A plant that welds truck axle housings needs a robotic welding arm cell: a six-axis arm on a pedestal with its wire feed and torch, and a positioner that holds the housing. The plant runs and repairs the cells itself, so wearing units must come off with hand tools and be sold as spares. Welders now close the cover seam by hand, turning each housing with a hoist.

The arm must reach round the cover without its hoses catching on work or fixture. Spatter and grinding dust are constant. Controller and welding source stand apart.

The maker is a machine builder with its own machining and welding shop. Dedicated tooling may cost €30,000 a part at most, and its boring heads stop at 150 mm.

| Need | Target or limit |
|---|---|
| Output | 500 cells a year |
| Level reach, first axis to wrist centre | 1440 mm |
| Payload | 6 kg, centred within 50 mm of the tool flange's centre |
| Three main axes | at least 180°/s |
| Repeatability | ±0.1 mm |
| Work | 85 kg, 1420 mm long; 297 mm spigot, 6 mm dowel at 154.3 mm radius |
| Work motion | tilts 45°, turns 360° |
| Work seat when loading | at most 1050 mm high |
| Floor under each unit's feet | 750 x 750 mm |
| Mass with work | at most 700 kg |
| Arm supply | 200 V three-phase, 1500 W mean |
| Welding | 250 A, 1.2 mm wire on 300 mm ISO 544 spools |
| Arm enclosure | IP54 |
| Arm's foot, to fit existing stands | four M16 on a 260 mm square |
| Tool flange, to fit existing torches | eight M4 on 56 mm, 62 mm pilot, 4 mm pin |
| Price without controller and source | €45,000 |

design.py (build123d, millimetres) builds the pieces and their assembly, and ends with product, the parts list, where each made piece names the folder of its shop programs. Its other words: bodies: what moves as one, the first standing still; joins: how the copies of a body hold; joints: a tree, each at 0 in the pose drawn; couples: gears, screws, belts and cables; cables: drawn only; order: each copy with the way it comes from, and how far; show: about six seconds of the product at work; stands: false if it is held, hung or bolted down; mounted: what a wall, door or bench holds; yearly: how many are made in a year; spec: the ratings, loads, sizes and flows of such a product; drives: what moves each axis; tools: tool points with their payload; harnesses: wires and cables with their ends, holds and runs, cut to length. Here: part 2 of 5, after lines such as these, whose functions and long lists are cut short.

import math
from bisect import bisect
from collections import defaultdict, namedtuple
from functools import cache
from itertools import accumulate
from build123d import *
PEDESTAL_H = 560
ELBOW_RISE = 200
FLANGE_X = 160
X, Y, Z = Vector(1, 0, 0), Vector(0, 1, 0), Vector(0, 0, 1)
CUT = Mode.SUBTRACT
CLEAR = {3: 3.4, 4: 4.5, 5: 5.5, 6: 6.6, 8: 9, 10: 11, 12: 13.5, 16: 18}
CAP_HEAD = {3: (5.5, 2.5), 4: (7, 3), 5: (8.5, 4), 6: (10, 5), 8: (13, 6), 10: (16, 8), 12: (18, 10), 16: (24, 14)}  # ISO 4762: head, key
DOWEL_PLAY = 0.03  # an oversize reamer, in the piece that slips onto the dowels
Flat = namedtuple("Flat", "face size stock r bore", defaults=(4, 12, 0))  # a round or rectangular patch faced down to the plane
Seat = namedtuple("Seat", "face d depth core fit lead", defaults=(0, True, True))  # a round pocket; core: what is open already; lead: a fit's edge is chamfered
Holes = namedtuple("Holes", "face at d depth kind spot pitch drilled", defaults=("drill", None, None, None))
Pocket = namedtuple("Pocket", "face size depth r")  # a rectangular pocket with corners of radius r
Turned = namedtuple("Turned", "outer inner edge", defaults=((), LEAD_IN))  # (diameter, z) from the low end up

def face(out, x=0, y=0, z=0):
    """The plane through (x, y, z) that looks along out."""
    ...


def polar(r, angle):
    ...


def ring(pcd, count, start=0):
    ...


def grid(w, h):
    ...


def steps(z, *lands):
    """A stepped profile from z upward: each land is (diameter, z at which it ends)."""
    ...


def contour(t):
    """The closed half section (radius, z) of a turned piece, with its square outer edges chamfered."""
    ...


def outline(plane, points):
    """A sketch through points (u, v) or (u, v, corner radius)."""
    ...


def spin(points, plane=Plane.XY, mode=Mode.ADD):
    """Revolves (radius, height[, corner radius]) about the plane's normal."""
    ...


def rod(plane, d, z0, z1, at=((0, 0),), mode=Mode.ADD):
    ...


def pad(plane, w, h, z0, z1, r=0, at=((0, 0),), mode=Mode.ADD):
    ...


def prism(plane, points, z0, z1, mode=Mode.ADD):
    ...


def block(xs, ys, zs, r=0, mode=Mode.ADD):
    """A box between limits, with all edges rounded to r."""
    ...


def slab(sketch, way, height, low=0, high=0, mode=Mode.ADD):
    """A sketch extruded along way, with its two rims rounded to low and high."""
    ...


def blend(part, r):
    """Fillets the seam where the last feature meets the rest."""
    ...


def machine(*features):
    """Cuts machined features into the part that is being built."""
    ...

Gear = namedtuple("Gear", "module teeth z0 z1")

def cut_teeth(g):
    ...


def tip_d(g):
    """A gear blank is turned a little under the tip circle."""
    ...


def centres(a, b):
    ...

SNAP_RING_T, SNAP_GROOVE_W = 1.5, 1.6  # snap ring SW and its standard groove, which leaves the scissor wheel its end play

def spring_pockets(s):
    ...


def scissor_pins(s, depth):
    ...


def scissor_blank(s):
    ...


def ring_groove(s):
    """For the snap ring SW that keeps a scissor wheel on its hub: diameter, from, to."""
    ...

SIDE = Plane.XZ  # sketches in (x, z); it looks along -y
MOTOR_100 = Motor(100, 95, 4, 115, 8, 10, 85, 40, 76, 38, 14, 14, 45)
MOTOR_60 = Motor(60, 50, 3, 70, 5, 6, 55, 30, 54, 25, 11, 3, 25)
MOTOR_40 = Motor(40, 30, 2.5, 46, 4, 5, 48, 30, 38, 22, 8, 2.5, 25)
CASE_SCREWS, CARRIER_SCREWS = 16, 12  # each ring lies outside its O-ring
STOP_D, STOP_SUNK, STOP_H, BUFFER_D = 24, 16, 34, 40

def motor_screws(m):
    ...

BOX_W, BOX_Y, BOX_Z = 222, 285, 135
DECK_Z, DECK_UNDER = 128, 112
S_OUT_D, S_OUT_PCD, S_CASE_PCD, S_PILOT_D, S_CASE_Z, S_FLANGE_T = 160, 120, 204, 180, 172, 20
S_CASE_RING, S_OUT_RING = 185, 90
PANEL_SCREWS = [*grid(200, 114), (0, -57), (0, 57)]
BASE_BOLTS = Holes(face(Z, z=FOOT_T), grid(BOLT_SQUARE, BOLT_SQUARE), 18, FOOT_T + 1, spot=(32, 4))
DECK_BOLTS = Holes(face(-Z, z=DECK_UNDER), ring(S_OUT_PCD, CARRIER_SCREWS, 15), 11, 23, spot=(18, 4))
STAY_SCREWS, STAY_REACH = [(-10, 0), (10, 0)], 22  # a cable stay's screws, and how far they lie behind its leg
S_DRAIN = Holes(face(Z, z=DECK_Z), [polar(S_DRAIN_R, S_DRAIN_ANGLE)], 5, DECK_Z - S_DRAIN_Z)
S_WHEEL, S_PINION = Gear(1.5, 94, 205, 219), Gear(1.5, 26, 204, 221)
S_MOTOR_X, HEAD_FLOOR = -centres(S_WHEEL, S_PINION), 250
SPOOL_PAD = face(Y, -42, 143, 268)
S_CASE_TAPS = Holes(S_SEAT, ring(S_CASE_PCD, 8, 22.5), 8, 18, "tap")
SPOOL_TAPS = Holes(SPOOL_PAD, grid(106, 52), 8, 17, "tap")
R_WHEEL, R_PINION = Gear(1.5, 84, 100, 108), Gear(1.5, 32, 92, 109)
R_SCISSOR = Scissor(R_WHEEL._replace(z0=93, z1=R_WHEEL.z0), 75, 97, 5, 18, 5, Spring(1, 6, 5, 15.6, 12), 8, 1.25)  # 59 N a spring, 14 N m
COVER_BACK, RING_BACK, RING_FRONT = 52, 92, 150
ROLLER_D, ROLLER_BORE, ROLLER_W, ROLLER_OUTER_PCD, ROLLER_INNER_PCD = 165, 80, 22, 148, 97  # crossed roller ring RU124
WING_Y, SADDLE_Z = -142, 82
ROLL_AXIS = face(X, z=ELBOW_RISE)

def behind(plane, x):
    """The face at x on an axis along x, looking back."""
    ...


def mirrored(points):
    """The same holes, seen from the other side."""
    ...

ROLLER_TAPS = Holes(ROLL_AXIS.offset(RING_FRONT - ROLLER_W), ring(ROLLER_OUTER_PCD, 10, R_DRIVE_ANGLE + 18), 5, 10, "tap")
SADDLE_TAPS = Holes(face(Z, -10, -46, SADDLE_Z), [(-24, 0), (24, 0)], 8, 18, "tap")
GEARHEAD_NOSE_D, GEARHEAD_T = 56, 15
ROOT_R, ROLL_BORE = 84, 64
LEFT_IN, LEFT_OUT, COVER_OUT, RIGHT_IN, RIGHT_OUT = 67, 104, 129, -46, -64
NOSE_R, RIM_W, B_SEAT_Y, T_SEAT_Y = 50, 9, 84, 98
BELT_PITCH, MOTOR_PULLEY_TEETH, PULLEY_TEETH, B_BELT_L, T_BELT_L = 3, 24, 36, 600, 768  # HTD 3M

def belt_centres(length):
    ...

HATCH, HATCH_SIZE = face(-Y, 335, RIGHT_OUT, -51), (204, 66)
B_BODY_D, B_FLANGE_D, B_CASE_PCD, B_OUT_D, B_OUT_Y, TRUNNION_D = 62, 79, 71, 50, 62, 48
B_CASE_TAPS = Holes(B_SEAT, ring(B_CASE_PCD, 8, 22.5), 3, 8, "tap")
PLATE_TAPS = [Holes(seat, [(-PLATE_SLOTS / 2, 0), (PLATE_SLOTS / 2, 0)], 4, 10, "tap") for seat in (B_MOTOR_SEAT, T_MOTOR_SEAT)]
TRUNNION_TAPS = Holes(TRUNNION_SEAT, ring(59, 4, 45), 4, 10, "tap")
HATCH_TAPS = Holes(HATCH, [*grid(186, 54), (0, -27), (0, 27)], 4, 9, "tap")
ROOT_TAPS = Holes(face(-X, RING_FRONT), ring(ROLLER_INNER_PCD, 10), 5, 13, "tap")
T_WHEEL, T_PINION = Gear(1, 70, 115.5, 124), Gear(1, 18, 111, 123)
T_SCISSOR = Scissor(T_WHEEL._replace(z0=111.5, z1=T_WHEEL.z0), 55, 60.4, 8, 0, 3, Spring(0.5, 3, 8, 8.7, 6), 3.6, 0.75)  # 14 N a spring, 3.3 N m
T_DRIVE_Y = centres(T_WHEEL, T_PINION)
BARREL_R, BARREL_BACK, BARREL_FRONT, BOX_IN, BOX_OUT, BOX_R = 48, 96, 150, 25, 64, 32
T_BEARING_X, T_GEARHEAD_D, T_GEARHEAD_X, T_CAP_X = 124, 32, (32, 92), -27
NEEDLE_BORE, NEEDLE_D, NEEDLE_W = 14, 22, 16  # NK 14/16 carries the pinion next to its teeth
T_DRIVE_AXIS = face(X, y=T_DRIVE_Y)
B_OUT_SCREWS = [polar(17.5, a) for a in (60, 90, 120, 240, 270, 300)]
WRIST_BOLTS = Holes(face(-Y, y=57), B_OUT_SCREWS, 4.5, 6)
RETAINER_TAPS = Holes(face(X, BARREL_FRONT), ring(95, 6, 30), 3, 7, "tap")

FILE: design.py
GEARHEAD_LOCK = Holes(face(-Z, 0, T_DRIVE_Y, -BOX_R), [(50, 0), (76, 0)], 6, BOX_R - T_GEARHEAD_D / 2 + 4, "tap")
GEARHEAD_FLAT = Flat(face(-Y, 0, 1 - T_GEARHEAD_D / 2, 63), (20, 36), 2, 2)
# An inlet and an outlet for grease on the mitre gears' room and on the spur gears'
WRIST_GREASE = [Holes(face(Z * side, x, y, side * r), [(0, 0)], 6, 13, "tap") for x, y, r in ((0, T_DRIVE_Y, BOX_R), (117, 0, BARREL_R)) for side in (1, -1)]
WRIST_CUTS = [
    Flat(face(Y, 60, BOX_OUT), (230, 100), 4, 26), Seat(face(Y, y=BOX_OUT), B_OUT_D, BOX_OUT - B_OUT_Y), Seat(face(Y, y=B_OUT_Y), 24, 9, fit=False),
    WRIST_BOLTS._replace(face=face(Y, y=B_OUT_Y)),
    Flat(face(-Y, y=-43), 70, bore=36), Seat(face(-Y, y=-43), 46.98, 18, 40), Seat(face(-Y, y=BOX_IN), 45, WRIST_BOLTS.face.origin.Y - BOX_IN),  # 47 N7 for the 6005 bearing
    Flat(face(X, BARREL_FRONT), 150, bore=60), Seat(face(X, BARREL_FRONT), 85, BARREL_FRONT - T_BEARING_X, 68), Seat(face(X, T_BEARING_X), 79, 14, 48, False),
    Seat(face(X, 110), 63, 6, 48), Seat(face(X, 104), 57, 9, 48, False), RETAINER_TAPS,
    Flat(behind(T_DRIVE_AXIS, T_CAP_X), 52, 6), Seat(behind(T_DRIVE_AXIS, T_CAP_X), T_GEARHEAD_D, T_GEARHEAD_X[1] - T_CAP_X),
    Seat(behind(T_DRIVE_AXIS, T_GEARHEAD_X[1]), NEEDLE_D, NEEDLE_W, lead=False), Seat(behind(T_DRIVE_AXIS, T_GEARHEAD_X[1] + NEEDLE_W), 21, 16.5, fit=False)]


def cast_wrist():
    with BuildPart() as part:
        spin([(0, BARREL_BACK), (BARREL_R - 1, BARREL_BACK, 8), (BARREL_R, 134), (53, 138), (53, BARREL_FRONT + 3), (0, BARREL_FRONT + 3)], face(X))
        box = [(-BOX_R, -BOX_R, 31), (BARREL_FRONT + 2, -BOX_R + 4), (BARREL_FRONT + 2, BOX_R - 4), (-BOX_R, BOX_R, 31)]
        slab(outline(SIDE.offset(-BOX_IN), box), Y, BOX_OUT - BOX_IN + 2, 4, 7)  # the twist drive's box
        slab(outline(SIDE.offset(42), [(0, -26), (112, -16), (112, 16), (0, 26)]), Y, 14, 4, 4)
        blend(part, 4)
        spin([(0, -45), (30, -45), (31, -27, 3), (0, -27)], face(Y))  # ear
        spin([(0, 90), (25.5, 90), (25.5, 113), (36, 113), (36, 160), (0, 160)], face(X), CUT)
        rod(face(Y), 42, -50, -20, mode=CUT)
        rod(face(Y), 38, 20, 54, mode=CUT)
        rod(T_DRIVE_AXIS, 20, -40, 88, mode=CUT)
    return part.part


def make_wrist_housing():
    with BuildPart() as part:
        add(cast_wrist())
        machine(*WRIST_CUTS, GEARHEAD_LOCK, *WRIST_GREASE)
    return part.part


# ---------------------------------------------------------------- gears, shafts and rings
# Round pieces lie along z, at the height that they have along their joint's axis.
KEY_8, KEY_14, KEY_40 = (2, 5), (5, 9.3), (12, 23.3)  # DIN 6885 keyways by shaft: width, floor from the axis
S_PINION_BLANK = Turned(steps(S_PINION.z0, (tip_d(S_PINION), S_PINION.z1), (30, 236)), steps(S_PINION.z0, (14, 236)))
R_PINION_BLANK = Turned(steps(86, (30, R_PINION.z0), (tip_d(R_PINION), R_PINION.z1)), steps(86, (14, R_PINION.z1)))
T_PINION_BLANK = Turned(steps(93, (NEEDLE_BORE - 0.02, T_PINION.z0), (tip_d(T_PINION), T_PINION.z1)), steps(93, (8, T_PINION.z1)), 0.3)
S_WHEEL_BLANK = Turned(steps(S_WHEEL.z0, (tip_d(S_WHEEL), S_WHEEL.z1)), steps(S_WHEEL.z0, (66, S_WHEEL.z1)))
S_WHEEL_BOLTS = Holes(face(Z, z=S_WHEEL.z1), ring(80, 6), 5.5, 15)
R_WHEEL_BLANK = Turned(steps(53, (R_SCISSOR.hub, R_WHEEL.z0), (tip_d(R_WHEEL), R_WHEEL.z1), (112, RING_FRONT - ROLLER_W), (ROLLER_BORE - 0.02, 132)), steps(53, (ROLL_BORE, 132)), 1)
R_WHEEL_BOLTS = Holes(face(-Z, z=R_WHEEL.z0 + 5.5), ring(ROLLER_INNER_PCD, 10), 5.5, 24, spot=(10, 6))
R_WHEEL_PINS, T_WHEEL_PINS = scissor_pins(R_SCISSOR, 6), scissor_pins(T_SCISSOR, 5)
FLANGE_BORE, FLANGE_PILOT, FLANGE_PCD = 50, 62, 56
# The flange runs in a matched pair of angular contact bearings, back to back. The lock nut closes the gap that is ground between their inner rings, which preloads them.
NUT_X, RETAINER_NIP = T_BEARING_X + 20, 0.2  # the retainer's flange stays clear of the housing, so that its spigot clamps the outer rings
FLANGE_THREAD = (64, 1, 149, NUT_X + 0.3)  # M64x1: diameter, pitch, from, to
LOCK_NUT = Turned(steps(NUT_X, (71, NUT_X + 1), (77, 149)), steps(NUT_X, (FLANGE_THREAD[0] + 0.6, NUT_X + 1.5), (FLANGE_THREAD[0], 149)), 0)  # counterbored over the thread's run-out
NUT_HOLES = Holes(face(Z, z=149), ring(71, 4), 3, 2)  # for a pin spanner
FLANGE_BLANK = Turned([*steps(102, (T_SCISSOR.hub, T_WHEEL.z0), (tip_d(T_WHEEL), T_WHEEL.z1), (65.01, NUT_X - 1.5)),
                       *steps(NUT_X - 0.5, (FLANGE_THREAD[0], 149), (FLANGE_PILOT - 0.02, FLANGE_X))], steps(102, (FLANGE_BORE, FLANGE_X)), 0.3)
FLANGE_TAPS = Holes(face(Z, z=FLANGE_X), ring(FLANGE_PCD, 8, 22.5), 4, 8, "tap")
FLANGE_PIN = Holes(face(Z, z=FLANGE_X), [(0, FLANGE_PCD / 2)], 4, 6, "ream")
RETAINER = Turned(steps(NUT_X, (84.97, BARREL_FRONT + RETAINER_NIP), (104, 156.5)), steps(NUT_X, (79, 149.5), (75, 155.5), (66, 156.5)), 0.3)
RETAINER_BOLTS = Holes(face(Z, z=153), RETAINER_TAPS.at, 3.4, 3.5, spot=(6, 4))
GUIDE_TUBE = Turned(steps(DECK_Z - 4, (73.9, DECK_Z), (48, HEAD_FLOOR - 2)), steps(DECK_Z - 4, (42, HEAD_FLOOR - 2)), 1)
TRUNNION_TIP, TRUNNION_BEARING = 26, 29
TRUNNION = Turned(steps(TRUNNION_TIP, (25.005, 41), (30, 46), (TRUNNION_D - 0.3, -RIGHT_OUT), (69, 71)), steps(TRUNNION_TIP, (14, 71)))  # it finds the bend axis before its screws are tightened
TRUNNION_GROOVE = (23.9, TRUNNION_BEARING - 1.3, TRUNNION_BEARING)  # for the circlip DIN 471 25x1.2 that keeps the bearing on: diameter, from, to
TRUNNION_BOLTS = Holes(face(Z, z=67), TRUNNION_TAPS.at, 4.5, 3.5, spot=(7.5, 5))
T_SHAFT = Turned([*steps(52, (5.99, B_OUT_Y), (8.005, 69), (10, 103), (8.005, 108)), *steps(109, (7.98, 122))], edge=0.3)
SHIM_T = 1  # through shim rings, the mitre gear and the pulley bear on the inner rings of the shaft's bearings, which locates it both ways
B_OUT_SEAT_D = 16.01  # 16 H7 in the B unit's output: the 688 bearing behind the mitre gear slides in, as its load stands still on its outer ring
B_BORE, B_ANVIL_BORE = 13.5, 11  # through the B unit; the wave generator's inner end is narrower, a land for an anvil that passes the output
T_SHAFT_FLATS = [Flat(face(X, 2.5, 0, 58), (16, 6), 2, 2.5), Flat(face(X, 3.5, 0, 112.5), (16, 6), 2, 2.5)]
PULLEY_D, MOTOR_PULLEY_D = (round(n * BELT_PITCH / math.pi - 0.76, 1) for n in (PULLEY_TEETH, MOTOR_PULLEY_TEETH))
BELT_W, B_BELT_Y, T_BELT_Y = 6, B_SEAT_Y + 17.5, T_SEAT_Y + 17.5
B_PULLEY = Turned(steps(94, (29, 100.5), (PULLEY_D, 108)), [(22.6, 94), (22, 94.3), (22, 108)], 0)
T_PULLEY = Turned(steps(109, (17, 114.5), (PULLEY_D, 122)), [(8.6, 109), (8, 109.3), (8, 122)], 0)
B_PULLEY_CUTS, T_PULLEY_CUTS = ([Holes(face(Z, z=t.outer[-1][1]), ring(PULLEY_D - 0.6, PULLEY_TEETH), 1.9, 8), Holes(face(X, t.outer[0][0] / 2, 0, t.outer[0][1] + 2.7), [(0, 0)], 3, 6, "tap")]
                                for t in (B_PULLEY, T_PULLEY))  # HTD 3M grooves and the set screw
STOP_SEAT = 10  # where the screw's head bears
STOP_PIN = Turned(steps(-STOP_SUNK, (STOP_D - 0.03, STOP_H - 3), (30, STOP_H)), steps(-STOP_SUNK, (10.5, STOP_H)))
STOP_COUNTERBORE = Holes(face(Z, z=STOP_SEAT), [(0, 0)], 10.5, 1, spot=(17, STOP_H - STOP_SEAT))


def round_piece(shape, *features, gear=None, keyway=None, groove=None):
    with BuildPart() as part:
        spin(contour(shape))
        if gear:
            cut_teeth(gear)
        if groove:
            d, z0, z1 = groove
            spin([(d / 2, z0), (d, z0), (d, z1), (d / 2, z1)], mode=CUT)
        if keyway:
            width, floor = keyway
            pad(Plane.XY, floor, width, shape.outer[0][1], shape.outer[-1][1], at=[(floor / 2, 0)], mode=CUT)
        machine(*features)
    return part.part


def make_s_pinion():
    return round_piece(S_PINION_BLANK, gear=S_PINION, keyway=KEY_14)


def make_s_wheel():
    return round_piece(S_WHEEL_BLANK, S_WHEEL_BOLTS, gear=S_WHEEL)


def make_r_pinion():
    return round_piece(R_PINION_BLANK, gear=R_PINION, keyway=KEY_14)


def make_r_wheel():
    return round_piece(R_WHEEL_BLANK, R_WHEEL_BOLTS, R_WHEEL_PINS, gear=R_WHEEL, groove=ring_groove(R_SCISSOR))


def make_scissor_wheel(s):
    return round_piece(scissor_blank(s), *spring_pockets(s), gear=s.gear)


def make_t_pinion():
    return round_piece(T_PINION_BLANK, gear=T_PINION, keyway=KEY_8)


def make_tool_flange():
    return round_piece(FLANGE_BLANK, FLANGE_TAPS, FLANGE_PIN, T_WHEEL_PINS, gear=T_WHEEL, groove=ring_groove(T_SCISSOR))


def make_lock_nut():
    return round_piece(LOCK_NUT, NUT_HOLES)


def make_retainer():
    return round_piece(RETAINER, RETAINER_BOLTS)


def make_guide_tube():
    return round_piece(GUIDE_TUBE)


def make_trunnion():
    return round_piece(TRUNNION, TRUNNION_BOLTS, groove=TRUNNION_GROOVE)


def make_t_shaft():
    return round_piece(T_SHAFT, *T_SHAFT_FLATS)


def make_b_pulley():
    return round_piece(B_PULLEY, *B_PULLEY_CUTS)


def make_t_pulley():
    return round_piece(T_PULLEY, *T_PULLEY_CUTS)


def make_stop_pin():
    return round_piece(STOP_PIN, STOP_COUNTERBORE)


# ---------------------------------------------------------------- plates and brackets of the arm
MOTOR_PLATE_T, PANEL_T, HATCH_T, STAY_T = 4, 5, 2, 5
MOTOR_PLATE_TAPS = Holes(face(Z, z=MOTOR_PLATE_T), motor_screws(MOTOR_40), 4, MOTOR_PLATE_T + 2, "tap")
SOCKETS, SOCKET_SCREWS = [(73, 0), (12, 0)], grid(32, 83)  # heavy-duty housings, size 10B, with room for their hoods' levers
BOARD_AT, BOARD_SIZE, BOARD_T, STANDOFF_H = (-48, -13), (80, 68), 1.6, 12
BOARD_HOLES = grid(BOARD_SIZE[0] - 9, BOARD_SIZE[1] - 9)
GAS_PORT, PANEL_CLIP, PANEL_EARTH = (-30, 36), (-74, 38), (-54, 38)
PANEL_PLATE_TAPS = [Holes(face(Z, z=PANEL_T), [(x + u, v) for x, _ in SOCKETS for u, v in SOCKET_SCREWS], 4, PANEL_T + 2, "tap"),
                    Holes(face(Z, z=PANEL_T), [PANEL_CLIP, PANEL_EARTH], 5, PANEL_T + 2, "tap"),
                    Holes(face(Z, z=PANEL_T), [GAS_PORT], 14, PANEL_T + 2, "tap", pitch=1)]
STANDOFFS = Holes(face(Z, z=PANEL_T), [(BOARD_AT[0] + u, BOARD_AT[1] + v) for u, v in BOARD_HOLES], 4.2, PANEL_T + 1)
STAY_W, STAY_HEEL, STAY_RISE, HEAD_STAY_RISE = 40, 9, 28, 150  # rise: the clip above the foot; the tall stay gives the harness its length to twist


def stay_tap(rise):
    return Holes(face(-Y, -8, -STAY_REACH, rise), [(0, 0)], 5, STAY_T + 2, "tap")


def make_motor_plate():
    with BuildPart() as part:
        prism(Plane.XY, [(-39, -9, 4), (-24, -22, 4), (24, -22, 4), (39, -9, 4), (39, 9, 4), (24, 22, 4), (-24, 22, 4), (-39, 9, 4)], 0, MOTOR_PLATE_T)
        with BuildSketch():
            Circle(MOTOR_40.pilot / 2 + 0.2)
            with Locations(*PLATE_TAPS[0].at):
                SlotOverall(7.5, 4.5)  # the belt is tensioned along these
        extrude(amount=MOTOR_PLATE_T, mode=CUT)
        machine(MOTOR_PLATE_TAPS)
    return part.part


def make_connector_plate():
    with BuildPart() as part:
        pad(Plane.XY, BOX_W - 6, BOX_Z - 5, 0, PANEL_T, 8)
        pad(Plane.XY, 35, 62, 0, PANEL_T, 3, SOCKETS, CUT)
        rod(Plane.XY, CLEAR[5], 0, PANEL_T, PANEL_SCREWS, CUT)
        machine(STANDOFFS, *PANEL_PLATE_TAPS)
    return part.part


def make_motor_hatch():
    with BuildPart() as part:
        pad(Plane.XY, *HATCH_SIZE, 0, HATCH_T, 12)
        rod(Plane.XY, CLEAR[4], 0, HATCH_T, HATCH_TAPS.at, CUT)
    return part.part


def make_cable_stay(rise):
    t, leg, top = STAY_T, -STAY_REACH, rise + 10
    with BuildPart() as part:
        prism(Plane.YZ, [(STAY_HEEL, 0), (leg, 0, 2 * t), (leg, top), (leg + t, top), (leg + t, t, t), (STAY_HEEL, t)], -STAY_W / 2, STAY_W / 2)
        rod(Plane.XY, CLEAR[5], 0, t, STAY_SCREWS, CUT)
        machine(stay_tap(rise))
    return part.part


def make_battery_board():
    with BuildPart() as part:
        pad(Plane.XY, *BOARD_SIZE, 0, BOARD_T)
        rod(Plane.XY, 3.2, 0, BOARD_T, BOARD_HOLES, CUT)
        rod(Plane.XY, 2.6, 0, BOARD_T, [(-23.2, 28), (23.2, 16)], CUT)  # the cell holder's pegs
    return part.part


# ---------------------------------------------------------------- pedestal
FLOOR_PLATE_W, FOOT_PLATE_W, TOP_PLATE_W, PLATE_T, FOOT_BOLTS = 480, 440, 340, 20, 380
COLUMN_W, COLUMN_WALL, COLUMN_R, VENT_D = 300, 6, 14, 200
COLUMN_H = PEDESTAL_H - 3 * PLATE_T
NAME_PLATE = (120, 96, 1)
FLOOR_TAPS = Holes(face(Z, z=PLATE_T), grid(FOOT_BOLTS, FOOT_BOLTS), 16, PLATE_T + 4, "tap")
FLOOR_ANCHORS, ANCHOR_HEAD = Holes(FLOOR_TAPS.face, grid(FOOT_BOLTS, 240), CLEAR[12], PLATE_T + 1), 28  # for ISO 10642 M12 screws in drop-in anchors
TOP_TAPS = Holes(face(Z, z=PLATE_T), BASE_BOLTS.at, 16, PLATE_T + 4, "tap")


def make_floor_plate():
    with BuildPart() as part:
        pad(Plane.XY, FLOOR_PLATE_W, FLOOR_PLATE_W, 0, PLATE_T, 6)
        machine(FLOOR_TAPS)
        with Locations(*((x, y, PLATE_T) for x, y in FLOOR_ANCHORS.at)):
            CounterSinkHole(FLOOR_ANCHORS.d / 2, ANCHOR_HEAD / 2, FLOOR_ANCHORS.depth, 90)
    return part.part


def make_foot_plate():
    with BuildPart() as part:
        pad(Plane.XY, FOOT_PLATE_W, FOOT_PLATE_W, 0, PLATE_T, 10)
        rod(Plane.XY, 20, 0, PLATE_T, FLOOR_TAPS.at, CUT)
        rod(Plane.XY, VENT_D, 0, PLATE_T, mode=CUT)
    return part.part


def box_tube(w, h, wall, r, length):
    with BuildPart() as part:
        with BuildSketch():
            RectangleRounded(w, h, r)
            RectangleRounded(w - 2 * wall, h - 2 * wall, r - wall, mode=CUT)
        extrude(amount=length)
    return part.part


def make_column():
    return box_tube(COLUMN_W, COLUMN_W, COLUMN_WALL, COLUMN_R, COLUMN_H)


def make_top_plate():
    with BuildPart() as part:
        pad(Plane.XY, TOP_PLATE_W, TOP_PLATE_W, 0, PLATE_T, 6)
        machine(TOP_TAPS)
    return part.part


def make_name_plate():
    with BuildPart() as part:
        pad(Plane.XY, *NAME_PLATE[:2], 0, NAME_PLATE[2], 3)
    return part.part


# ---------------------------------------------------------------- wire spool and feeder
SPOOL_X, SPOOL_Y, SPOOL_Z = -322, 100, 352
SPOOL_D, SPOOL_W, SPOOL_BORE = 280, 103, 50.5  # width and least bore of ISO 544; the holder also takes its 300 mm spool
SPOOL_ARM_T, SPOOL_ARM_Y, SPOOL_JOG_X, SPOOL_JOG_R = 6, 92, -152, 8
SPOOL_ARM_FRONT, SPOOL_ARM_Z, SPOOL_ARM_R = 62, (222, 318), 48
# The drag brake: the cap is pinned to the spindle but does not bottom on it, so that its screw, which has a locking patch, sets the squeeze on the felt.
FELT_T, FELT_SQUEEZE, SPINDLE_END = 8, 1.6, SPOOL_Y + SPOOL_W + 2
SPINDLE = Turned(steps(SPOOL_ARM_Y, (78, SPOOL_Y), (SPOOL_BORE - 0.3, SPINDLE_END)))
SPINDLE_PIN = Holes(face(Z, z=SPINDLE_END), [(0, 17)], 6, 9, "ream")
CAP_PIN = Holes(face(-Z), mirrored(SPINDLE_PIN.at), 6.5, 12)
SPINDLE_TAPS = [Holes(face(-Z, z=SPOOL_ARM_Y), ring(30, 2), 8, 18, "tap"), Holes(face(Z, z=SPINDLE_END), [(0, 0)], 10, 24, "tap")]
SPOOL_CAP = Turned([(80, 0), (80, 5), (64, 9), (58, 18)], steps(0, (11, 8), (18, 18)), 1)
# The conduit's holder lies behind the spool, and aims its coupling along a tangent of the coil.
HOLDER_T, HOLDER_W, HOLDER_ANGLE = 5, 36, -120
HOLDER_Z, HOLDER_EYE = SPOOL_ARM_Y - SPOOL_ARM_T - HOLDER_T, face(X, 141, -103, SPOOL_Y + SPOOL_W / 2)
HOLDER_SCREWS = ring(30, 2, -HOLDER_ANGLE)
FEEDER_T, FEEDER_Y, FEEDER_X, APRON_X, APRON_Z, APRON_R = 8, (-75, 30), (-392, 26), (-170, -84), 6, 12
FEEDER_Z = SADDLE_Z + FEEDER_T
FEEDER_SCREWS = [(x - 190, y - 26) for x, y in grid(220, 56)]
BRACKET_CLIP = Holes(face(Z, 9, -8, FEEDER_Z), [(0, 0)], 5, FEEDER_T + 2, "tap")
REST_D, REST_L, REST_X, REST_Y = 16, 145, -502, 14  # its tip swings clear of the shoulder
CONDUIT_REST = Turned(steps(0, (REST_D, REST_L)), edge=2)


def make_spool_bracket():
    t, y0, y1, x, (z0, z1), r = SPOOL_ARM_T, SPOOL_ARM_Y, SPOOL_PAD.origin.Y, SPOOL_JOG_X, SPOOL_ARM_Z, SPOOL_ARM_R
    tight, wide = SPOOL_JOG_R, SPOOL_JOG_R + t
    with BuildPart() as part:
        prism(Plane.XY, [(SPOOL_ARM_FRONT, y1), (x, y1, tight), (x, y0 - t, wide), (SPOOL_X - r, y0 - t),
                         (SPOOL_X - r, y0), (x - t, y0, tight), (x - t, y1 + t, wide), (SPOOL_ARM_FRONT, y1 + t)], z0, SPOOL_Z + r)
        prism(SIDE, spool_arm_outline(), -200, 0, Mode.INTERSECT)
        rod(SPOOL_PAD, CLEAR[8], 0, t, SPOOL_TAPS.at, CUT)
        rod(face(-Y, SPOOL_X, y0, SPOOL_Z), CLEAR[8], 0, t, SPINDLE_TAPS[0].at, CUT)
    return part.part


def spool_arm_outline(stretch=0):
    """The bracket seen from the side; stretch: what its jog adds in the flat."""
    (z0, z1), r, x, knee = SPOOL_ARM_Z, SPOOL_ARM_R, SPOOL_X - stretch, SPOOL_JOG_X - 48 - stretch
    return [(SPOOL_ARM_FRONT, z0, 3), (SPOOL_ARM_FRONT, z1, 3), (knee, z1, 10), (x + 22, SPOOL_Z + r, 20), (x - r, SPOOL_Z + r, 36), (x - r, SPOOL_Z - 36, 30), (knee - 24, z0, 20)]


def holder_outline(tab=0):
    """The conduit holder's arm; tab: what its bent end adds in the flat."""
    x, y, _ = HOLDER_EYE.origin
    return [(-44, 4, 20), (-4, 44, 20), (x - 28, y + HOLDER_W / 2, 10), (x + tab, y + HOLDER_W / 2), (x + tab, y - HOLDER_W / 2), (x - 56, y - HOLDER_W / 2, 20)]


def make_conduit_holder():
    t, z, x, top = HOLDER_T, HOLDER_Z, HOLDER_EYE.origin.X, HOLDER_EYE.origin.Z + HOLDER_W / 2
    with BuildPart() as part:
        prism(SIDE, [(-50, z), (x, z, 2 * t), (x, top), (x - t, top), (x - t, z + t, t), (-50, z + t)], -50, 130)
        prism(Plane.XY, holder_outline(1), z, top, Mode.INTERSECT)
        rod(HOLDER_EYE, CLEAR[10], -t, 0, mode=CUT)
        rod(Plane.XY, CLEAR[8], z, z + t, HOLDER_SCREWS, CUT)
    return part.part


def make_conduit_coupling():
    return round_piece(Turned(steps(-15, (10, 0), (16, 18)), [(6, -15), (2.5, -10), (2.5, 18)]))


def make_spindle():
    return round_piece(SPINDLE, *SPINDLE_TAPS, SPINDLE_PIN)


def make_spool_cap():
    return round_piece(SPOOL_CAP, CAP_PIN)


def make_spool():
    r, w = SPOOL_D / 2, SPOOL_W
    with BuildPart() as part:
        half = [(SPOOL_BORE / 2, 0), (40, 0), (42, 34), (66, 34), (68, 2), (r - 6, 2), (r - 5, 0), (r, 0), (r, 6), (76, 6)]
        spin([*half, *((a, w - b) for a, b in half[::-1])])
        with PolarLocations(102, 12):
            with Locations((0, 0, 1.5), (0, 0, w - 1.5)):
                Box(68, 3, 2)  # ribs
    return part.part


def make_wire_coil():
    return washer(152, 226, SPOOL_W - 12)


def make_feeder_bracket():
    t, r, y1 = FEEDER_T, APRON_R, FEEDER_Y[1]
    with BuildPart() as part:
        prism(Plane.XY, feeder_plate_outline(), SADDLE_Z, FEEDER_Z)
        with BuildSketch(Plane.YZ.offset(APRON_X[0])):
            with Locations((y1, SADDLE_Z - r)):
                Circle(r + t)
                Circle(r, mode=CUT)
                Rectangle(r + t, r + t, align=Align.MIN, mode=Mode.INTERSECT)
            with Locations((y1 + r, APRON_Z)):
                Rectangle(t, SADDLE_Z - r - APRON_Z, align=Align.MIN)
        extrude(amount=APRON_X[1] - APRON_X[0])
        rod(SADDLE_TAPS.face, CLEAR[8], 0, t, SADDLE_TAPS.at, CUT)
        rod(Plane.XY, CLEAR[6], SADDLE_Z, FEEDER_Z, FEEDER_SCREWS, CUT)
        machine(BRACKET_CLIP)
    return part.part


def feeder_plate_outline(apron=0):
    """The feeder's shelf from above; apron: the length of its bent tab in the flat."""
    (x0, x1), (y0, y1), (a, b) = FEEDER_X, FEEDER_Y, APRON_X
    return [(x1, y0, 8), (x1, y1 - 6, 8), (b, y1 - 6), (b, y1 + apron), (a, y1 + apron), (a, y1 - 6), (x0, y1 - 6, 8), (x0, -22, 8), (x0 + 46, y0, 8)]


def make_conduit_rest():
    return round_piece(CONDUIT_REST)


INSULATION_T = 3
FEEDER_DOME = [(-46, 99), (-46, 252, 10), (-118, 270, 200), (-238, 228, 300), (-342, 160, 20), (-350, 99)]
# The gear on the motor's shaft turns the two lower rolls, and each of those the roll above it; the wire runs in their grooves.
FEED_GEAR, ROLL_PIN_D, FEED_X, ROLLS_APART, WIRE_D = Gear(1, 36, -8.8, -3.5), 10, -138, 60, 1.2
FEED_CENTRES = centres(FEED_GEAR, FEED_GEAR)
FEED_ROLLS = [(FEED_X + u, ELBOW_RISE + v) for u, v in grid(ROLLS_APART, FEED_CENTRES)]
FEED_AXIS = face(Y, FEED_X, 0, FEED_ROLLS[0][1] - math.sqrt(FEED_CENTRES ** 2 - ROLLS_APART ** 2 / 4))
ROLL_TAPS = Holes(face(Y, y=5.15), mirrored(FEED_ROLLS), 6, 15, "tap")
DRIVE_BOLTS = Holes(face(Y, y=-9), mirrored([(-200, 132), (-200, 172), (-170, 150)]), 8, 14)
LID_POSTS = Holes(face(Y, y=22), mirrored([(-112, 254), (-262, 174)]), 5, 12, "tap")
FEEDER_SOCKET, FEEDER_GAS, FEEDER_STUD, FEEDER_MOUTH = (-120, 36, 122), (-156, 34, 122), (-30, -21, ELBOW_RISE), (-12, 0, ELBOW_RISE)
VALVE_OUTLET, SOCKET_INLET, WIRE_INLET, LEAD_OUT = (-90, 34, 124), (-36, 21, ELBOW_RISE), (-226, 0, ELBOW_RISE), (0.3, 0, 1)


def make_feeder_frame():
    with BuildPart() as part:
        block((-350, -46), (-68, 24), (FEEDER_Z, 99), 2)
        prism(SIDE, FEEDER_DOME, 18, 23)
        block((-176, -60), (-18, 28), (97, 138), 4)  # gas valve and terminals
        rod(SIDE, 20, -FEEDER_SOCKET[1], -20, [FEEDER_SOCKET[::2]])
        rod(SIDE, 12, -FEEDER_GAS[1], -20, [FEEDER_GAS[::2], VALVE_OUTLET[::2]])
        rod(Plane((-236, 0, 124), z_dir=(-0.85, 0, 0.3)), 34, 0, 96)  # the motor's noise filter
        block((-326, -232), (-20, 10), (97, 132), 3)
        rod(LID_POSTS.face, 11, -42, 0, LID_POSTS.at)
        rod(FEED_AXIS, 22, -23, -18, mode=CUT)
        machine(Holes(face(-Z, z=FEEDER_Z), mirrored(FEEDER_SCREWS), 6, 10, "tap"), DRIVE_BOLTS, LID_POSTS)
    return part.part


def torch_socket(wall, mode=Mode.ADD):
    rod(ROLL_AXIS, 24 + 2 * wall, -56 if wall else -86, FEEDER_MOUTH[0], mode=mode)
    rod(face(Y, *SOCKET_INLET), 8 + 2 * wall, -16, 0, mode=mode)
    rod(face(-Y, *FEEDER_STUD), 21 + 2 * wall, -20, 0, mode=mode)


def make_feeder_drive():
    with BuildPart() as part:
        prism(SIDE, [(-56, 140), (-56, 244, 6), (-196, 230, 6), (-226, 206, 6), (-226, 100), (-180, 100), (-180, 140)], 9, 18)
        rod(SIDE, ROLL_PIN_D - 0.04, -ROLL_TAPS.face.origin.Y, 9, FEED_ROLLS)
        rod(SIDE, 16, 8.85, 9, FEED_ROLLS)
        block((-176, -92), (-18, -9), (226, 245))
        block((-176, -92), (-18, 8), (238, 245), 2)  # the sprung pressure arms, drawn shut
        for x0, x1 in ((WIRE_INLET[0], -184), (FEED_X - 13, FEED_X + 13)):  # wire guides
            rod(ROLL_AXIS, 9, x0, x1)
        block((-222, -196), (-10, 10), (186, 212), 2)
        block((FEED_X - 6, FEED_X + 6), (-10, 6), (194, 206))
        block((-84, -58), (-9, 9), (190, 210))
        torch_socket(0)
        rod(face(-Y, *FEEDER_STUD), 10, 0, 14)
        spin([(0, WIRE_INLET[0]), (3, WIRE_INLET[0]), (1, WIRE_INLET[0] + 6), (1, FEEDER_MOUTH[0]), (0, FEEDER_MOUTH[0])], ROLL_AXIS, CUT)
        rod(FEED_AXIS, 22, -18, -9, mode=CUT)
        machine(DRIVE_BOLTS, ROLL_TAPS)
    return part.part


def make_socket_shroud():
    with BuildPart() as part:
        torch_socket(3)
        torch_socket(0, CUT)
    return part.part


def make_stud_boot():
    """z = 0 under the welding lead's lug, which leaves along x."""
    with BuildPart() as part:
        for d, top, mode in ((32, 20, Mode.ADD), (26.6, 18, CUT)):
            rod(Plane.XY, d, -4, top, mode=mode)
            pad(Plane.XY, 46, d - 3, -4, top, at=[(23, 0)], mode=mode)
    return part.part

def make_feed_roll():
    d = FEED_CENTRES - 0.4
    groove = [(d, -0.65), (FEED_CENTRES - 1.7, 0), (d, 0.65)]
    return round_piece(Turned([*steps(FEED_GEAR.z0, (tip_d(FEED_GEAR), FEED_GEAR.z1), (30, -3)), (d, -3), *groove, (d, 5)], steps(FEED_GEAR.z0, (ROLL_PIN_D, 5)), 0), gear=FEED_GEAR)


def make_feed_gear():
    shape = Turned(steps(FEED_GEAR.z0, (tip_d(FEED_GEAR), FEED_GEAR.z1), (26, 5)), steps(FEED_GEAR.z0, (14, 5)), 0)
    return round_piece(shape, gear=FEED_GEAR, keyway=KEY_14)


def make_feed_shaft():
    with BuildPart() as part:
        spin(contour(Turned(steps(-49.97, (44, -36.03), (17, FEED_GEAR.z0)), edge=0)))  # with the worm wheel
        keyed_end(14, FEED_GEAR.z0, 4.8)
    return part.part


def make_insulating_bush(d, sleeve_d, length):
    return round_piece(Turned(steps(-length, (sleeve_d - 0.1, 0), (2 * d + 2, INSULATION_T)), steps(-length, (d + 0.2, INSULATION_T)), 0))


def make_feeder_motor():
    with BuildPart() as part:
        block((-212, -110), (-86, -23), (120, 200), 8)
        spin([(0, 190), (32, 190), (32, 298, 12), (0, 298)], face(Z, -170, -56))
        block((-262, -200), (-44, -23), (176, 196), 3)
        spin([(0, 190), (5, 190), (5, 248), (10, 250), (10, 270, 4), (0, 270)], face(Z, -250, -34))  # pressure knob
        spin([(0, -50), (23, -50), (23, -36), (8.52, -36), (8.52, -23), (0, -23)], FEED_AXIS, CUT)
        machine(Holes(DRIVE_BOLTS.face.offset(-DRIVE_BOLTS.depth), DRIVE_BOLTS.at, 6, 13, "tap"))
    return part.part


def make_feeder_lid():
    with BuildPart() as part:
        slab(outline(SIDE.offset(18), FEEDER_DOME), Y, 42)
        offset(amount=-2, openings=part.faces().sort_by(Axis.Y)[0])
        block((-177, -59), (-20, 30), (90, 139), mode=CUT)
        block((-328, -178), (-20, 19), (90, 104), mode=CUT)
        block((-312, -266), (-20, 8), (176, 216), mode=CUT)  # the conduit's way in
        pad(face(X, 0, -10, ELBOW_RISE), 51, 31, -60, -40, 15, mode=CUT)
        rod(LID_POSTS.face, CLEAR[5], 0, 2, LID_POSTS.at, CUT)
    return part.part


# ---------------------------------------------------------------- torch
CABLE_X, ADAPTER_X, SENSOR_X, BOOT_X, CONE_X, STEM_X, SOCKET_X = 146, 174, 225, 286, 295, 310, 334
ADAPTER = Turned(steps(157.5, (96, ADAPTER_X)), steps(157.5, (FLANGE_PILOT, FLANGE_X), (42, ADAPTER_X)))
ADAPTER_BOLTS = Holes(face(Z, z=FLANGE_X + 6), FLANGE_TAPS.at, 4.5, 7, spot=(8, 9))
ADAPTER_TAPS = Holes(face(Z, z=ADAPTER_X), ring(78, 4), 5, 11, "tap")
ADAPTER_PIN = Holes(face(-Z, z=FLANGE_X), mirrored(FLANGE_PIN.at), 4 + DOWEL_PLAY, 5, "ream")
NECK_D, NECK_WALL, NECK_START, NECK_RUN, NECK_BEND, NECK_R, NECK_END = 16, 3, 318, 76, 28, 80, 14
JACKET_D = 20
# The union nut draws the neck's socket onto the mount's silver-plated cone, which carries the current, centres the neck and seals the gas; a pin in a notch clocks it.
CONE_D, CONE_TIP_D, CONE_PIN_D = 18, 14, 3
SOCKET_THREAD = (24, 1.5, CONE_X, 314)  # M24x1.5: diameter, pitch, from, to
LINER_D, LINER_BORE = 4, 1.6
NECK_SOCKET = Turned(steps(CONE_X, (SOCKET_THREAD[0], SOCKET_THREAD[3]), (19, SOCKET_X)),
                     [(CONE_D, CONE_X), (CONE_TIP_D, STEM_X), *steps(STEM_X, (10, NECK_START), (NECK_D + 0.1, SOCKET_X))])
SOCKET_NOTCH = Pocket(face(-Z, 10, 0, CONE_X), (10, CONE_PIN_D + 0.02), 4, 1.25)
# Diffuser, insulator, nozzle and tip: z = 0 at the neck's end.
TIP_BACK, TIP_SEAT, TIP_END = 28.5, 36, 57
DIFFUSER_THREAD, INSULATOR_THREAD = (14, 1, 19, 4), (20, 1.5, 19, 7.5)  # M14x1 and M20x1.5: diameter, pitch, from, to
DIFFUSER = Turned(steps(-10, (JACKET_D, 2), (14, 19), (12, TIP_SEAT)), steps(-10, (NECK_D + 0.1, 0), (5, TIP_SEAT)), 0.3)
DIFFUSER_CUTS = [Holes(face(Z, z=TIP_SEAT), [(0, 0)], 6, 9, "tap"), Holes(face(-Z), [(0, 0)], 7, 22.5),
                 Holes(face(X, 6, 0, 21), [(0, 0)], 2.5, 13), Holes(face(Y, 0, 6, 21), [(0, 0)], 2.5, 13)]  # the gas passes round the liner and out by four holes
INSULATOR = Turned(steps(-22, (25, 5), (20, 19)), [(21.6, -22), *steps(-14, (JACKET_D + 0.2, 2), (14.4, 4.5), (12.5, 19))], 0.3)  # its skirt laps the jacket
INSULATOR_TAP = Holes(face(Z, z=19), [(0, 0)], 14, 19, "tap", pitch=1)
NOZZLE = Turned([(25, 5), (25, 42), (20, 56)], [(20.4, 5), (20.4, 8), (18, 8), (18, 48), (17, 54), (17, 56)], 0.3)
NOZZLE_TAP = Holes(face(-Z, z=8), [(0, 0)], 20, 14, "tap", pitch=1.5)


def neck_end():
    """The plane at the end of the neck, in the neck's own frame; it bends toward -y."""
    across, along = polar(NECK_R, NECK_BEND)
    way = Vector(0, -along, across) / NECK_R
    return Plane(Vector(0, across - NECK_R, NECK_START + NECK_RUN + along) + way * NECK_END, x_dir=X, z_dir=way)


def make_torch_adapter():
    return round_piece(ADAPTER, ADAPTER_BOLTS, ADAPTER_TAPS, ADAPTER_PIN)


def make_shock_sensor():
    nose = Vector(CONE_TIP_D, STEM_X) + Vector(CONE_D - CONE_TIP_D, CONE_X - STEM_X) / 30  # it ends short of the socket's floor
    outer = [*steps(CABLE_X, (34, 170), (41.95, ADAPTER_X), (94, SENSOR_X), (82, 235), (30, BOOT_X), (20, 290), (24, CONE_X - 1), (CONE_D, CONE_X)), (nose.X, nose.Y)]
    with BuildPart() as part:
        spin(contour(Turned(outer, steps(CABLE_X, (7, nose.Y)))))
        rod(face(X, z=CONE_X + 2), CONE_PIN_D, 7, 10.8)
        machine(Holes(face(Z, z=ADAPTER_X + 16), ADAPTER_TAPS.at, 5.5, 17, spot=(10, 50)))
    return part.part


def make_union_nut():
    start = BOOT_X + 0.5
    return round_piece(Turned(steps(start, (28, 314), (30, 330)), steps(start, (20.1, 290), (24.4, CONE_X + 1), (SOCKET_THREAD[0], 330))))


def make_cable_cuff():
    """It keeps the torch cable off the edge of the wrist's bore."""
    with BuildPart() as part:
        spin([(22, 76), (24, 76), (23, 100), (20, CABLE_X + 10), (16.5, CABLE_X + 10), (16.5, CABLE_X), (15, CABLE_X), (20, 100)])
    return part.part


def make_boot():
    with BuildPart() as part:
        spin([(39, SENSOR_X), (46, SENSOR_X), (46, 238, 3), (41, 246, 3), (43, 262, 4), (32, 266, 2), (31, 278, 4), (19, 280), (18, BOOT_X),
              (14.3, BOOT_X), (14.3, 276), (28, 274), (29, 262), (39, 258), (37, 245), (39, 237)])
    return part.part


def make_neck_socket():
    return round_piece(NECK_SOCKET, SOCKET_NOTCH)


def along_neck(d, bore, start, beyond):
    """A tube on the neck's centre line, from start until beyond the neck's end."""
    end = neck_end()
    with BuildPart() as part:
        with BuildLine() as path:
            run = Line((0, 0, start), (0, 0, NECK_START + NECK_RUN))
            bend = TangentArc(run @ 1, end.origin - end.z_dir * NECK_END, tangent=Z)
            Line(bend @ 1, end.offset(beyond).origin)
        with BuildSketch(Plane.XY.offset(start)):
            Circle(d / 2)
            Circle(bore / 2, mode=CUT)
        sweep(path=path.wire())
    return part.part


def make_torch_neck():
    return along_neck(NECK_D, NECK_D - 2 * NECK_WALL, NECK_START, 0)


def make_neck_jacket():
    """It covers the live neck from inside the union nut to inside the insulator, and is stretched over the socket's nose."""
    with BuildPart() as part:
        add(along_neck(JACKET_D, NECK_D, SOCKET_X + 6, -10))
        spin([(9.3, 316), (11.3, 316), (11.3, SOCKET_X), (JACKET_D / 2, SOCKET_X + 6), (NECK_D / 2, SOCKET_X + 6), (9.3, SOCKET_X)])
    return part.part


def make_neck_liner():
    """Its collar lies in the socket; its nipple centres it in the mount, and funnels the wire in from the torch cable. The gas passes the flats of both."""
    with BuildPart() as part:
        add(along_neck(LINER_D, LINER_BORE, CABLE_X + 8, TIP_BACK))
        for across, z0, z1 in ((6.9, CABLE_X + 1, CABLE_X + 14), (9.8, STEM_X - 0.4, NECK_START)):
            with BuildSketch(Plane.XY.offset(z0)):
                SlotOverall(across, 4.4, rotation=90)
                Circle(LINER_BORE / 2, mode=CUT)
            extrude(amount=z1 - z0)
        spin([(0, CABLE_X + 1), (1.9, CABLE_X + 1), (LINER_BORE / 2, CABLE_X + 6), (0, CABLE_X + 6)], mode=CUT)
    return part.part


def make_diffuser():
    return round_piece(DIFFUSER, *DIFFUSER_CUTS)


def make_insulator():
    return round_piece(INSULATOR, INSULATOR_TAP)


def make_nozzle():
    return round_piece(NOZZLE, NOZZLE_TAP)


def make_contact_tip():
    return round_piece(Turned([(6, TIP_BACK), (6, TIP_SEAT), (8, TIP_SEAT), (8, TIP_END - 7), (5, TIP_END)], [(3.5, TIP_BACK), (1.3, TIP_BACK + 2), (1.3, TIP_END)]))


# ---------------------------------------------------------------- servomotors: z = 0 on the flange, the shaft along +z
def shift(z):
    return Plane.XY.offset(z)


def motor_section(m):
    """A square with its corners cut back to clear the flange screws."""
    a = m.square / 2
    b = (m.pcd / 2 - CAP_HEAD[m.screw][0] / 2 - 1) * math.sqrt(2) - a
    return [(a, -b), (a, b), (b, a), (-b, a), (-a, b), (-a, -b), (-b, -a), (b, -a)]


def motor_sockets(m):
    """Mouth and way out of the power socket and of the encoder socket."""
    back = -m.stator - m.brake
    if m is MOTOR_40:
        return [((0, y, back - m.cap - 2), -Z) for y in (8, -8)]
    hand = 1 if m is MOTOR_100 else -1
    return [((m.square / 2 + 12, 14 * hand, back + m.brake / 2), Y * hand), ((m.cap_d / 2 + 10, 12 * hand, back - m.cap / 2), Y * hand)]


def make_stator(m):
    with BuildPart() as part:
        pad(Plane.XY, m.square, m.square, -m.flange, 0, m.square / 8)
        rod(Plane.XY, m.pilot - 0.02, 0, m.pilot_h)
        prism(Plane.XY, motor_section(m), -m.stator, -m.flange)
        if m.square >= 100:
            with PolarLocations(m.square / 2, 4):
                with Locations(*((0, y, -(m.stator + m.flange) / 2) for y in (-12, 0, 12))):
                    Box(6, 5, m.stator - m.flange - 16, mode=CUT)  # cooling grooves
        rod(Plane.XY, m.square / 2, -m.stator, -m.flange - 4, mode=CUT)
        rod(Plane.XY, m.shaft + 6.04, -m.stator, m.pilot_h, mode=CUT)
        rod(Plane.XY, CLEAR[m.screw], -m.flange, 0, motor_screws(m), CUT)
    return part.part


def keyed_end(d, z0, z1):
    """A shaft end with its parallel key and an M6 centre thread."""
    rod(Plane.XY, d - 0.01, z0, z1)
    pad(Plane.XY, 4, KEY_14[0] - 0.02, z0 + 2, z1 - 2, at=[(d / 2, 0)])
    rod(Plane.XY, 6, z1 - 16, z1, mode=CUT)


def make_rotor(m):
    back = -m.stator - m.brake
    with BuildPart() as part:
        spin(contour(Turned(steps(back - 10, (m.cap_d * 0.6, back - 8), (m.shaft, back + 8), (m.square * 0.6, back + 12), (m.shaft, -m.stator + 0.1),
                                  (m.square / 2 - 1, -m.flange - 4.1), (m.shaft + 6, m.shoulder)), edge=0)))  # code disc, brake disc, magnets
        if m.shaft >= 14:
            keyed_end(m.shaft, m.shoulder, m.reach)
        else:
            rod(Plane.XY, m.shaft - 0.01, m.shoulder, m.reach)
            pad(Plane.XY, 1, m.shaft, 8, m.reach, at=[(m.shaft / 2, 0)], mode=CUT)
    return part.part


def make_brake(m):
    back = -m.stator - m.brake
    with BuildPart() as part:
        prism(Plane.XY, motor_section(m), back, -m.stator)
        chamfer(part.edges().group_by(Axis.Z)[-1], m.square / 80)
        if m is not MOTOR_40:
            x, _, z = motor_sockets(m)[0][0]
            block((x - 16, x + 12), (-14, 14), (z - 12, z + 12), 3)
        rod(Plane.XY, m.square * 0.6 + 2, back, back + 12.3, mode=CUT)
        rod(Plane.XY, m.shaft + 0.04, back, -m.stator, mode=CUT)
    return part.part


def make_encoder(m):
    back = -m.stator - m.brake
    with BuildPart() as part:
        spin([(0, back - m.cap), (m.cap_d / 2 - 1, back - m.cap, m.cap / 6), (m.cap_d / 2, back), (0, back)])
        if m is MOTOR_40:
            pad(Plane.XY, 14, 10, back - m.cap - 2, back - m.cap, at=[p[:2] for p, _ in motor_sockets(m)])
        else:
            x, _, z = motor_sockets(m)[1][0]
            block((x - 16, x + 9), (-12, 12), (z - 9, z + 9), 2)
        rod(Plane.XY, m.cap_d - 8, back - m.cap + 7, back, mode=CUT)
    return part.part


# ---------------------------------------------------------------- reducers and bearings
def o_ring_groove(plane, bore):
    spin([(bore / 2 - 0.4, 0), (bore / 2 + 2.4, 0), (bore / 2 + 2.4, -1.6), (bore / 2 - 0.4, -1.6)], plane, CUT)


def make_s_reducer_case():
    with BuildPart() as part:
        spin(contour(Turned(steps(134, (186, S_CASE_Z - S_FLANGE_T), (222, S_CASE_Z), (S_PILOT_D - 0.03, 190)), steps(134, (S_OUT_D + 0.02, 144), (170.05, 180), (S_OUT_D + 0.02, 190)))))
        rod(Plane.XY, CLEAR[8], 140, S_CASE_Z, S_CASE_TAPS.at, CUT)
        o_ring_groove(shift(S_CASE_Z), S_CASE_RING)
    return part.part


def make_s_reducer_carrier():
    with BuildPart() as part:
        spin(contour(Turned(steps(DECK_Z, (S_OUT_D - 0.03, 144.03), (170, 179.97), (S_OUT_D - 0.03, 189)), steps(DECK_Z, (64.05, 150), (72.05, 160), (64.05, 189)))))
        rod(Plane.XY, 10, DECK_Z, DECK_Z + 18, DECK_BOLTS.at, CUT)
        rod(Plane.XY, 5, DECK_Z, 189, S_DRAIN.at, CUT)
        o_ring_groove(face(-Z, z=DECK_Z), S_OUT_RING)
    return part.part


def make_s_reducer_input():
    with BuildPart() as part:
        spin(contour(Turned(steps(140, (64, 150.03), (72, 159.97), (64, 194), (92, S_WHEEL.z0), (65.98, 212)), steps(140, (54, 212)))))
        rod(Plane.XY, 5, 194, S_WHEEL.z0, S_WHEEL_BOLTS.at, CUT)
    return part.part


def make_cyclo_case(c):
    with BuildPart() as part:
        spin(contour(Turned(steps(-c.pilot, (c.pilot_d - 0.06, 0), (c.flange_d, c.flange), (c.body_d, c.body)),
                            steps(-c.pilot, (c.pilot_d - 11.95, 3), (c.out_d + 6.05, c.flange), (c.out_d + 0.02, c.body)))))
        rod(Plane.XY, CLEAR[c.screw], 0, c.flange, ring(c.pcd, CASE_SCREWS), CUT)
        o_ring_groove(face(-Z), c.case_ring)
    return part.part


def make_cyclo_carrier(c):
    with BuildPart() as part:
        spin(contour(Turned(steps(1 - c.pilot, (c.pilot_d - 12, 3.03), (c.out_d + 6, c.flange - 0.03), (c.out_d - 0.06, c.out)), steps(1 - c.pilot, (c.bore, c.out)))))
        rod(Plane.XY, c.out_screw, c.out - 2 * c.out_screw, c.out, ring(c.out_pcd, CARRIER_SCREWS, 15), CUT)
        o_ring_groove(shift(c.out), c.out_ring)
    return part.part


INPUT_GEAR_SEAT = 13


def make_input_gear(c, m):
    """It sits on the motor's shaft, and is drawn in the motor's frame."""
    seat = m.reach + INPUT_GEAR_SEAT
    end = max(seat, m.shoulder + 2 * c.out - 20)
    with BuildPart() as part:
        spin(contour(Turned(steps(m.shoulder, (c.bore - 1.5, end)), steps(m.shoulder, (m.shaft, m.reach + 1), (6.6, end)))))
        pad(Plane.XY, 4.6, KEY_14[0], m.shoulder, m.reach, at=[(m.shaft / 2, 0)], mode=CUT)
        rod(Plane.XY, 11, seat, end + 1, mode=CUT)
    return part.part


def make_roller_outer():
    with BuildPart() as part:
        spin([(61.03, 0), (ROLLER_D / 2 - 0.5, 0), (ROLLER_D / 2, 0.5), (ROLLER_D / 2, ROLLER_W), (61.03, ROLLER_W), (61.03, 15), (65.03, 11), (61.03, 7)])
        machine(Holes(shift(ROLLER_W - 5.4), ROLLER_TAPS.at, 5.5, ROLLER_W, spot=(9.5, 6)))
    return part.part


def make_roller_inner():
    with BuildPart() as part:
        spin([(ROLLER_BORE / 2 + 0.6, 0), (61, 0), (61, 7), (65, 11), (61, 15), (61, ROLLER_W), (ROLLER_BORE / 2, ROLLER_W), (ROLLER_BORE / 2, 0.6)])
        rod(Plane.XY, CLEAR[5], 0, ROLLER_W, ROOT_TAPS.at, CUT)
    return part.part


R_MOTOR_X, GENERATOR_LOCK = COVER_BACK - GEARHEAD_T, face(X, 11, 0, 48)


def make_r_reducer_case():
    with BuildPart() as part:
        pad(Plane.XY, 60, 60, R_MOTOR_X, COVER_BACK, 7)
        rod(Plane.XY, GEARHEAD_NOSE_D - 0.02, COVER_BACK, 84)
        spin(contour(Turned(steps(R_MOTOR_X, (MOTOR_60.pilot, 41), (46, 78), (20.04, 84)), edge=0)), mode=CUT)
        spin([(20.5, 62), (23, 62), (23, 66), (20.5, 66)])
        rod(Plane.XY, CLEAR[5], R_MOTOR_X, COVER_BACK, motor_screws(MOTOR_60), CUT)
    return part.part


def make_r_reducer_output():
    with BuildPart() as part:
        spin([(19, 48), (20, 48), (20, 66.03), (22.98, 66.03), (22.98, 77.97), (10, 77.97), (10, 86), (0, 86), (0, 66), (19, 66)])
        keyed_end(14, 86, R_PINION.z1 - 1)
    return part.part


def make_r_wave_generator():
    with BuildPart() as part:
        spin(contour(Turned(steps(43, (22, 51), (37.9, 58)), steps(43, (MOTOR_60.shaft, 58)))))
        rod(GENERATOR_LOCK, 4, -7, 0, mode=CUT)
    return part.part


def make_b_reducer_case():
    with BuildPart() as part:
        spin(contour(Turned(steps(68, (B_BODY_D - 0.02, B_SEAT_Y), (B_FLANGE_D, 92)), steps(68, (B_OUT_D + 0.02, 72), (55.04, 78), (B_OUT_D + 0.02, 88.5), (22.03, 92)), 0.3)))
        rod(Plane.XY, CLEAR[3], B_SEAT_Y, 92, B_CASE_TAPS.at, CUT)
    return part.part


def make_b_reducer_output():
    with BuildPart() as part:
        spin(contour(Turned(steps(B_OUT_Y, (B_OUT_D - 0.02, 72.02), (55, 77.98), (44, 88)), steps(B_OUT_Y, (18, 64), (B_OUT_SEAT_D, 69), (B_BORE, 71), (24, 78), (42, 88)), 0.3)))
        rod(Plane.XY, 4, B_OUT_Y, B_OUT_Y + 9, B_OUT_SCREWS, CUT)
    return part.part


def make_b_wave_generator():
    with BuildPart() as part:
        spin(contour(Turned(steps(72, (21.99, 78.1), (41.9, 88.4), (21.99, 108)), steps(72, (B_ANVIL_BORE, 78), (B_BORE, 103), (15.995, 108)), 0.3)))
        pad(Plane.XY, 1, 10, 93, 100, at=[(11, 0)], mode=CUT)
    return part.part


def make_t_reducer_case():
    x0, x1 = T_GEARHEAD_X
    return round_piece(Turned(steps(x0, (T_GEARHEAD_D - 0.02, x1)), steps(x0, (8.04, 42), (26, 80), (10.04, x1))), GEARHEAD_FLAT)


def make_t_reducer_input():
    return round_piece(Turned(steps(8.5, (5.99, MITRE_BACK), (8, 42.03), (25, 60)), edge=0.3), Flat(face(X, 2.5, 0, 14), (16, 6), 2, 2.5))


def make_t_reducer_output():
    with BuildPart() as part:
        spin(contour(Turned(steps(60.06, (25, 79.97), (10, 93), (8.01, 114)), edge=0.3)))
        pad(Plane.XY, 2, KEY_8[0] - 0.02, 96, 112, at=[(3.8, 0)])
    return part.part


MITRE_TEETH, MITRE_BACK, MITRE_LOCK = 20, 18, 15  # module 1; z = 0 at the cone's apex


def make_mitre_gear():
    flank = [(-1.5, 0.95), (-0.6, 0.86), (0, 0.7), (0.9, 0.3)]  # height over the pitch cone, half thickness
    heel = [Vector(MITRE_TEETH / 2 + h / math.sqrt(2), side * t, MITRE_TEETH / 2 - h / math.sqrt(2)) for side in (1, -1) for h, t in flank[::side]]
    tooth = Solid.make_loft([Wire.make_polygon([p * f for p in heel]) for f in (0.73, 0.99)])
    with BuildPart() as part:
        spin([(3, 7.8), (6.55, 7.8), (9.1, 10.9), (8, 12), (7, 12), (7, MITRE_BACK), (3.5, MITRE_BACK), (3, MITRE_BACK - 0.5)])
        with PolarLocations(0, MITRE_TEETH):
            add(tooth)
        rod(face(X, z=MITRE_LOCK), 3, 0, 8, mode=CUT)
    return part.part


def make_motor_pulley():
    """In the motor's frame."""
    with BuildPart() as part:
        spin(contour(Turned(steps(9, (17, 15.5), (27, 16.5), (MOTOR_PULLEY_D, 24.2), (27, 25)), steps(9, (8, 25)), 0)))
        rod(Plane.XY, 1.9, 16.5, 24.2, ring(MOTOR_PULLEY_D - 0.6, MOTOR_PULLEY_TEETH), CUT)
        rod(face(X, z=12), 3, 0, 9, mode=CUT)
    return part.part


def make_belt(length):
    """The large pulley at the origin, the motor's on +x."""
    apart = belt_centres(length)
    lean = math.degrees(math.acos((PULLEY_D - MOTOR_PULLEY_D) / 2 / apart))
    with BuildPart() as part:
        with BuildSketch():
            for grow, mode in ((1.3, Mode.ADD), (0, CUT)):
                big, small = PULLEY_D / 2 + grow, MOTOR_PULLEY_D / 2 + grow
                with BuildLine():
                    a = ThreePointArc(polar(big, lean), (-big, 0), polar(big, -lean))
                    b = ThreePointArc(*(Vector(apart, 0) + polar(small, angle) for angle in (-lean, 0, lean)))
                    Line(a @ 1, b @ 0)
                    Line(b @ 1, a @ 0)
                make_face(mode=mode)
        extrude(amount=BELT_W)
    return part.part


BEARINGS = {"688": (8, 16, 5), "6005": (25, 47, 12), "71813": (65, 85, 10)}


def make_bearing_ring(size, outer):
    bore, d, w = BEARINGS[size]
    split = bore / 2 + (d - bore) * 0.16 + 0.02 * outer
    race = [(split, w), (split, 0.7 * w), (split - 0.12 * w, w / 2), (split, 0.3 * w), (split, 0)]
    r, edge = (d / 2, -0.4) if outer else (bore / 2, 0.4)
    with BuildPart() as part:
        spin([*race, (r + edge, 0), (r, 0.4), (r, w - 0.4), (r + edge, w)])
    return part.part


# ---------------------------------------------------------------- standard parts
def washer(bore, d, t):
    with BuildPart() as part:
        rod(Plane.XY, d, 0, t)
        rod(Plane.XY, bore, 0, t, mode=CUT)
    return part.part


def hex_socket(key, top, depth):
    with BuildSketch(shift(top)) as sketch:
        RegularPolygon(key / 2, 6, major_radius=False)
    extrude(sketch.sketch, -depth, mode=CUT)


def make_cap_screw(d, length):
    head, key = CAP_HEAD[d]
    with BuildPart() as part:
        spin([(0, -length), (0.38 * d, -length), (d / 2, 0.12 * d - length), (d / 2, 0), (head / 2, 0), (head / 2, 0.9 * d), (head / 2 - 0.1 * d, d), (0, d)])
        hex_socket(key, d, 0.55 * d)
    return part.part


def make_hex_screw(length):
    with BuildPart() as part:
        with BuildSketch():
            RegularPolygon(8, 6, major_radius=False)
        extrude(amount=6.4)
        spin([(0, -length), (4.4, -length), (5, 0.6 - length), (5, 0), (0, 0)])
    return part.part


def make_set_screw(d, length):
    with BuildPart() as part:
        spin([(0, -length), (0.38 * d, -length), (d / 2, 0.12 * d - length), (d / 2, 0), (0, 0)])
        hex_socket(d / 2, 0, d / 2)
    return part.part


def make_grease_plug():
    with BuildPart() as part:
        spin(contour(Turned(steps(-8, (10, 0), (14, 3)))))
        hex_socket(5, 3, 5)
    return part.part


def make_dowel(d, length):
    return round_piece(Turned(steps(0, (d, length))))


def make_nut_m10():
    with BuildPart() as part:
        with BuildSketch():
            RegularPolygon(8, 6, major_radius=False)
            Circle(5, mode=CUT)
        extrude(amount=8.4)
    return part.part


def make_snap_ring(s):
    with BuildPart() as part:
        add(washer(ring_groove(s)[0], s.hub + 3.4, SNAP_RING_T))
        pad(Plane.XY, 12, 8, 0, 2, at=[(s.hub / 2, 0)], mode=CUT)
    return part.part
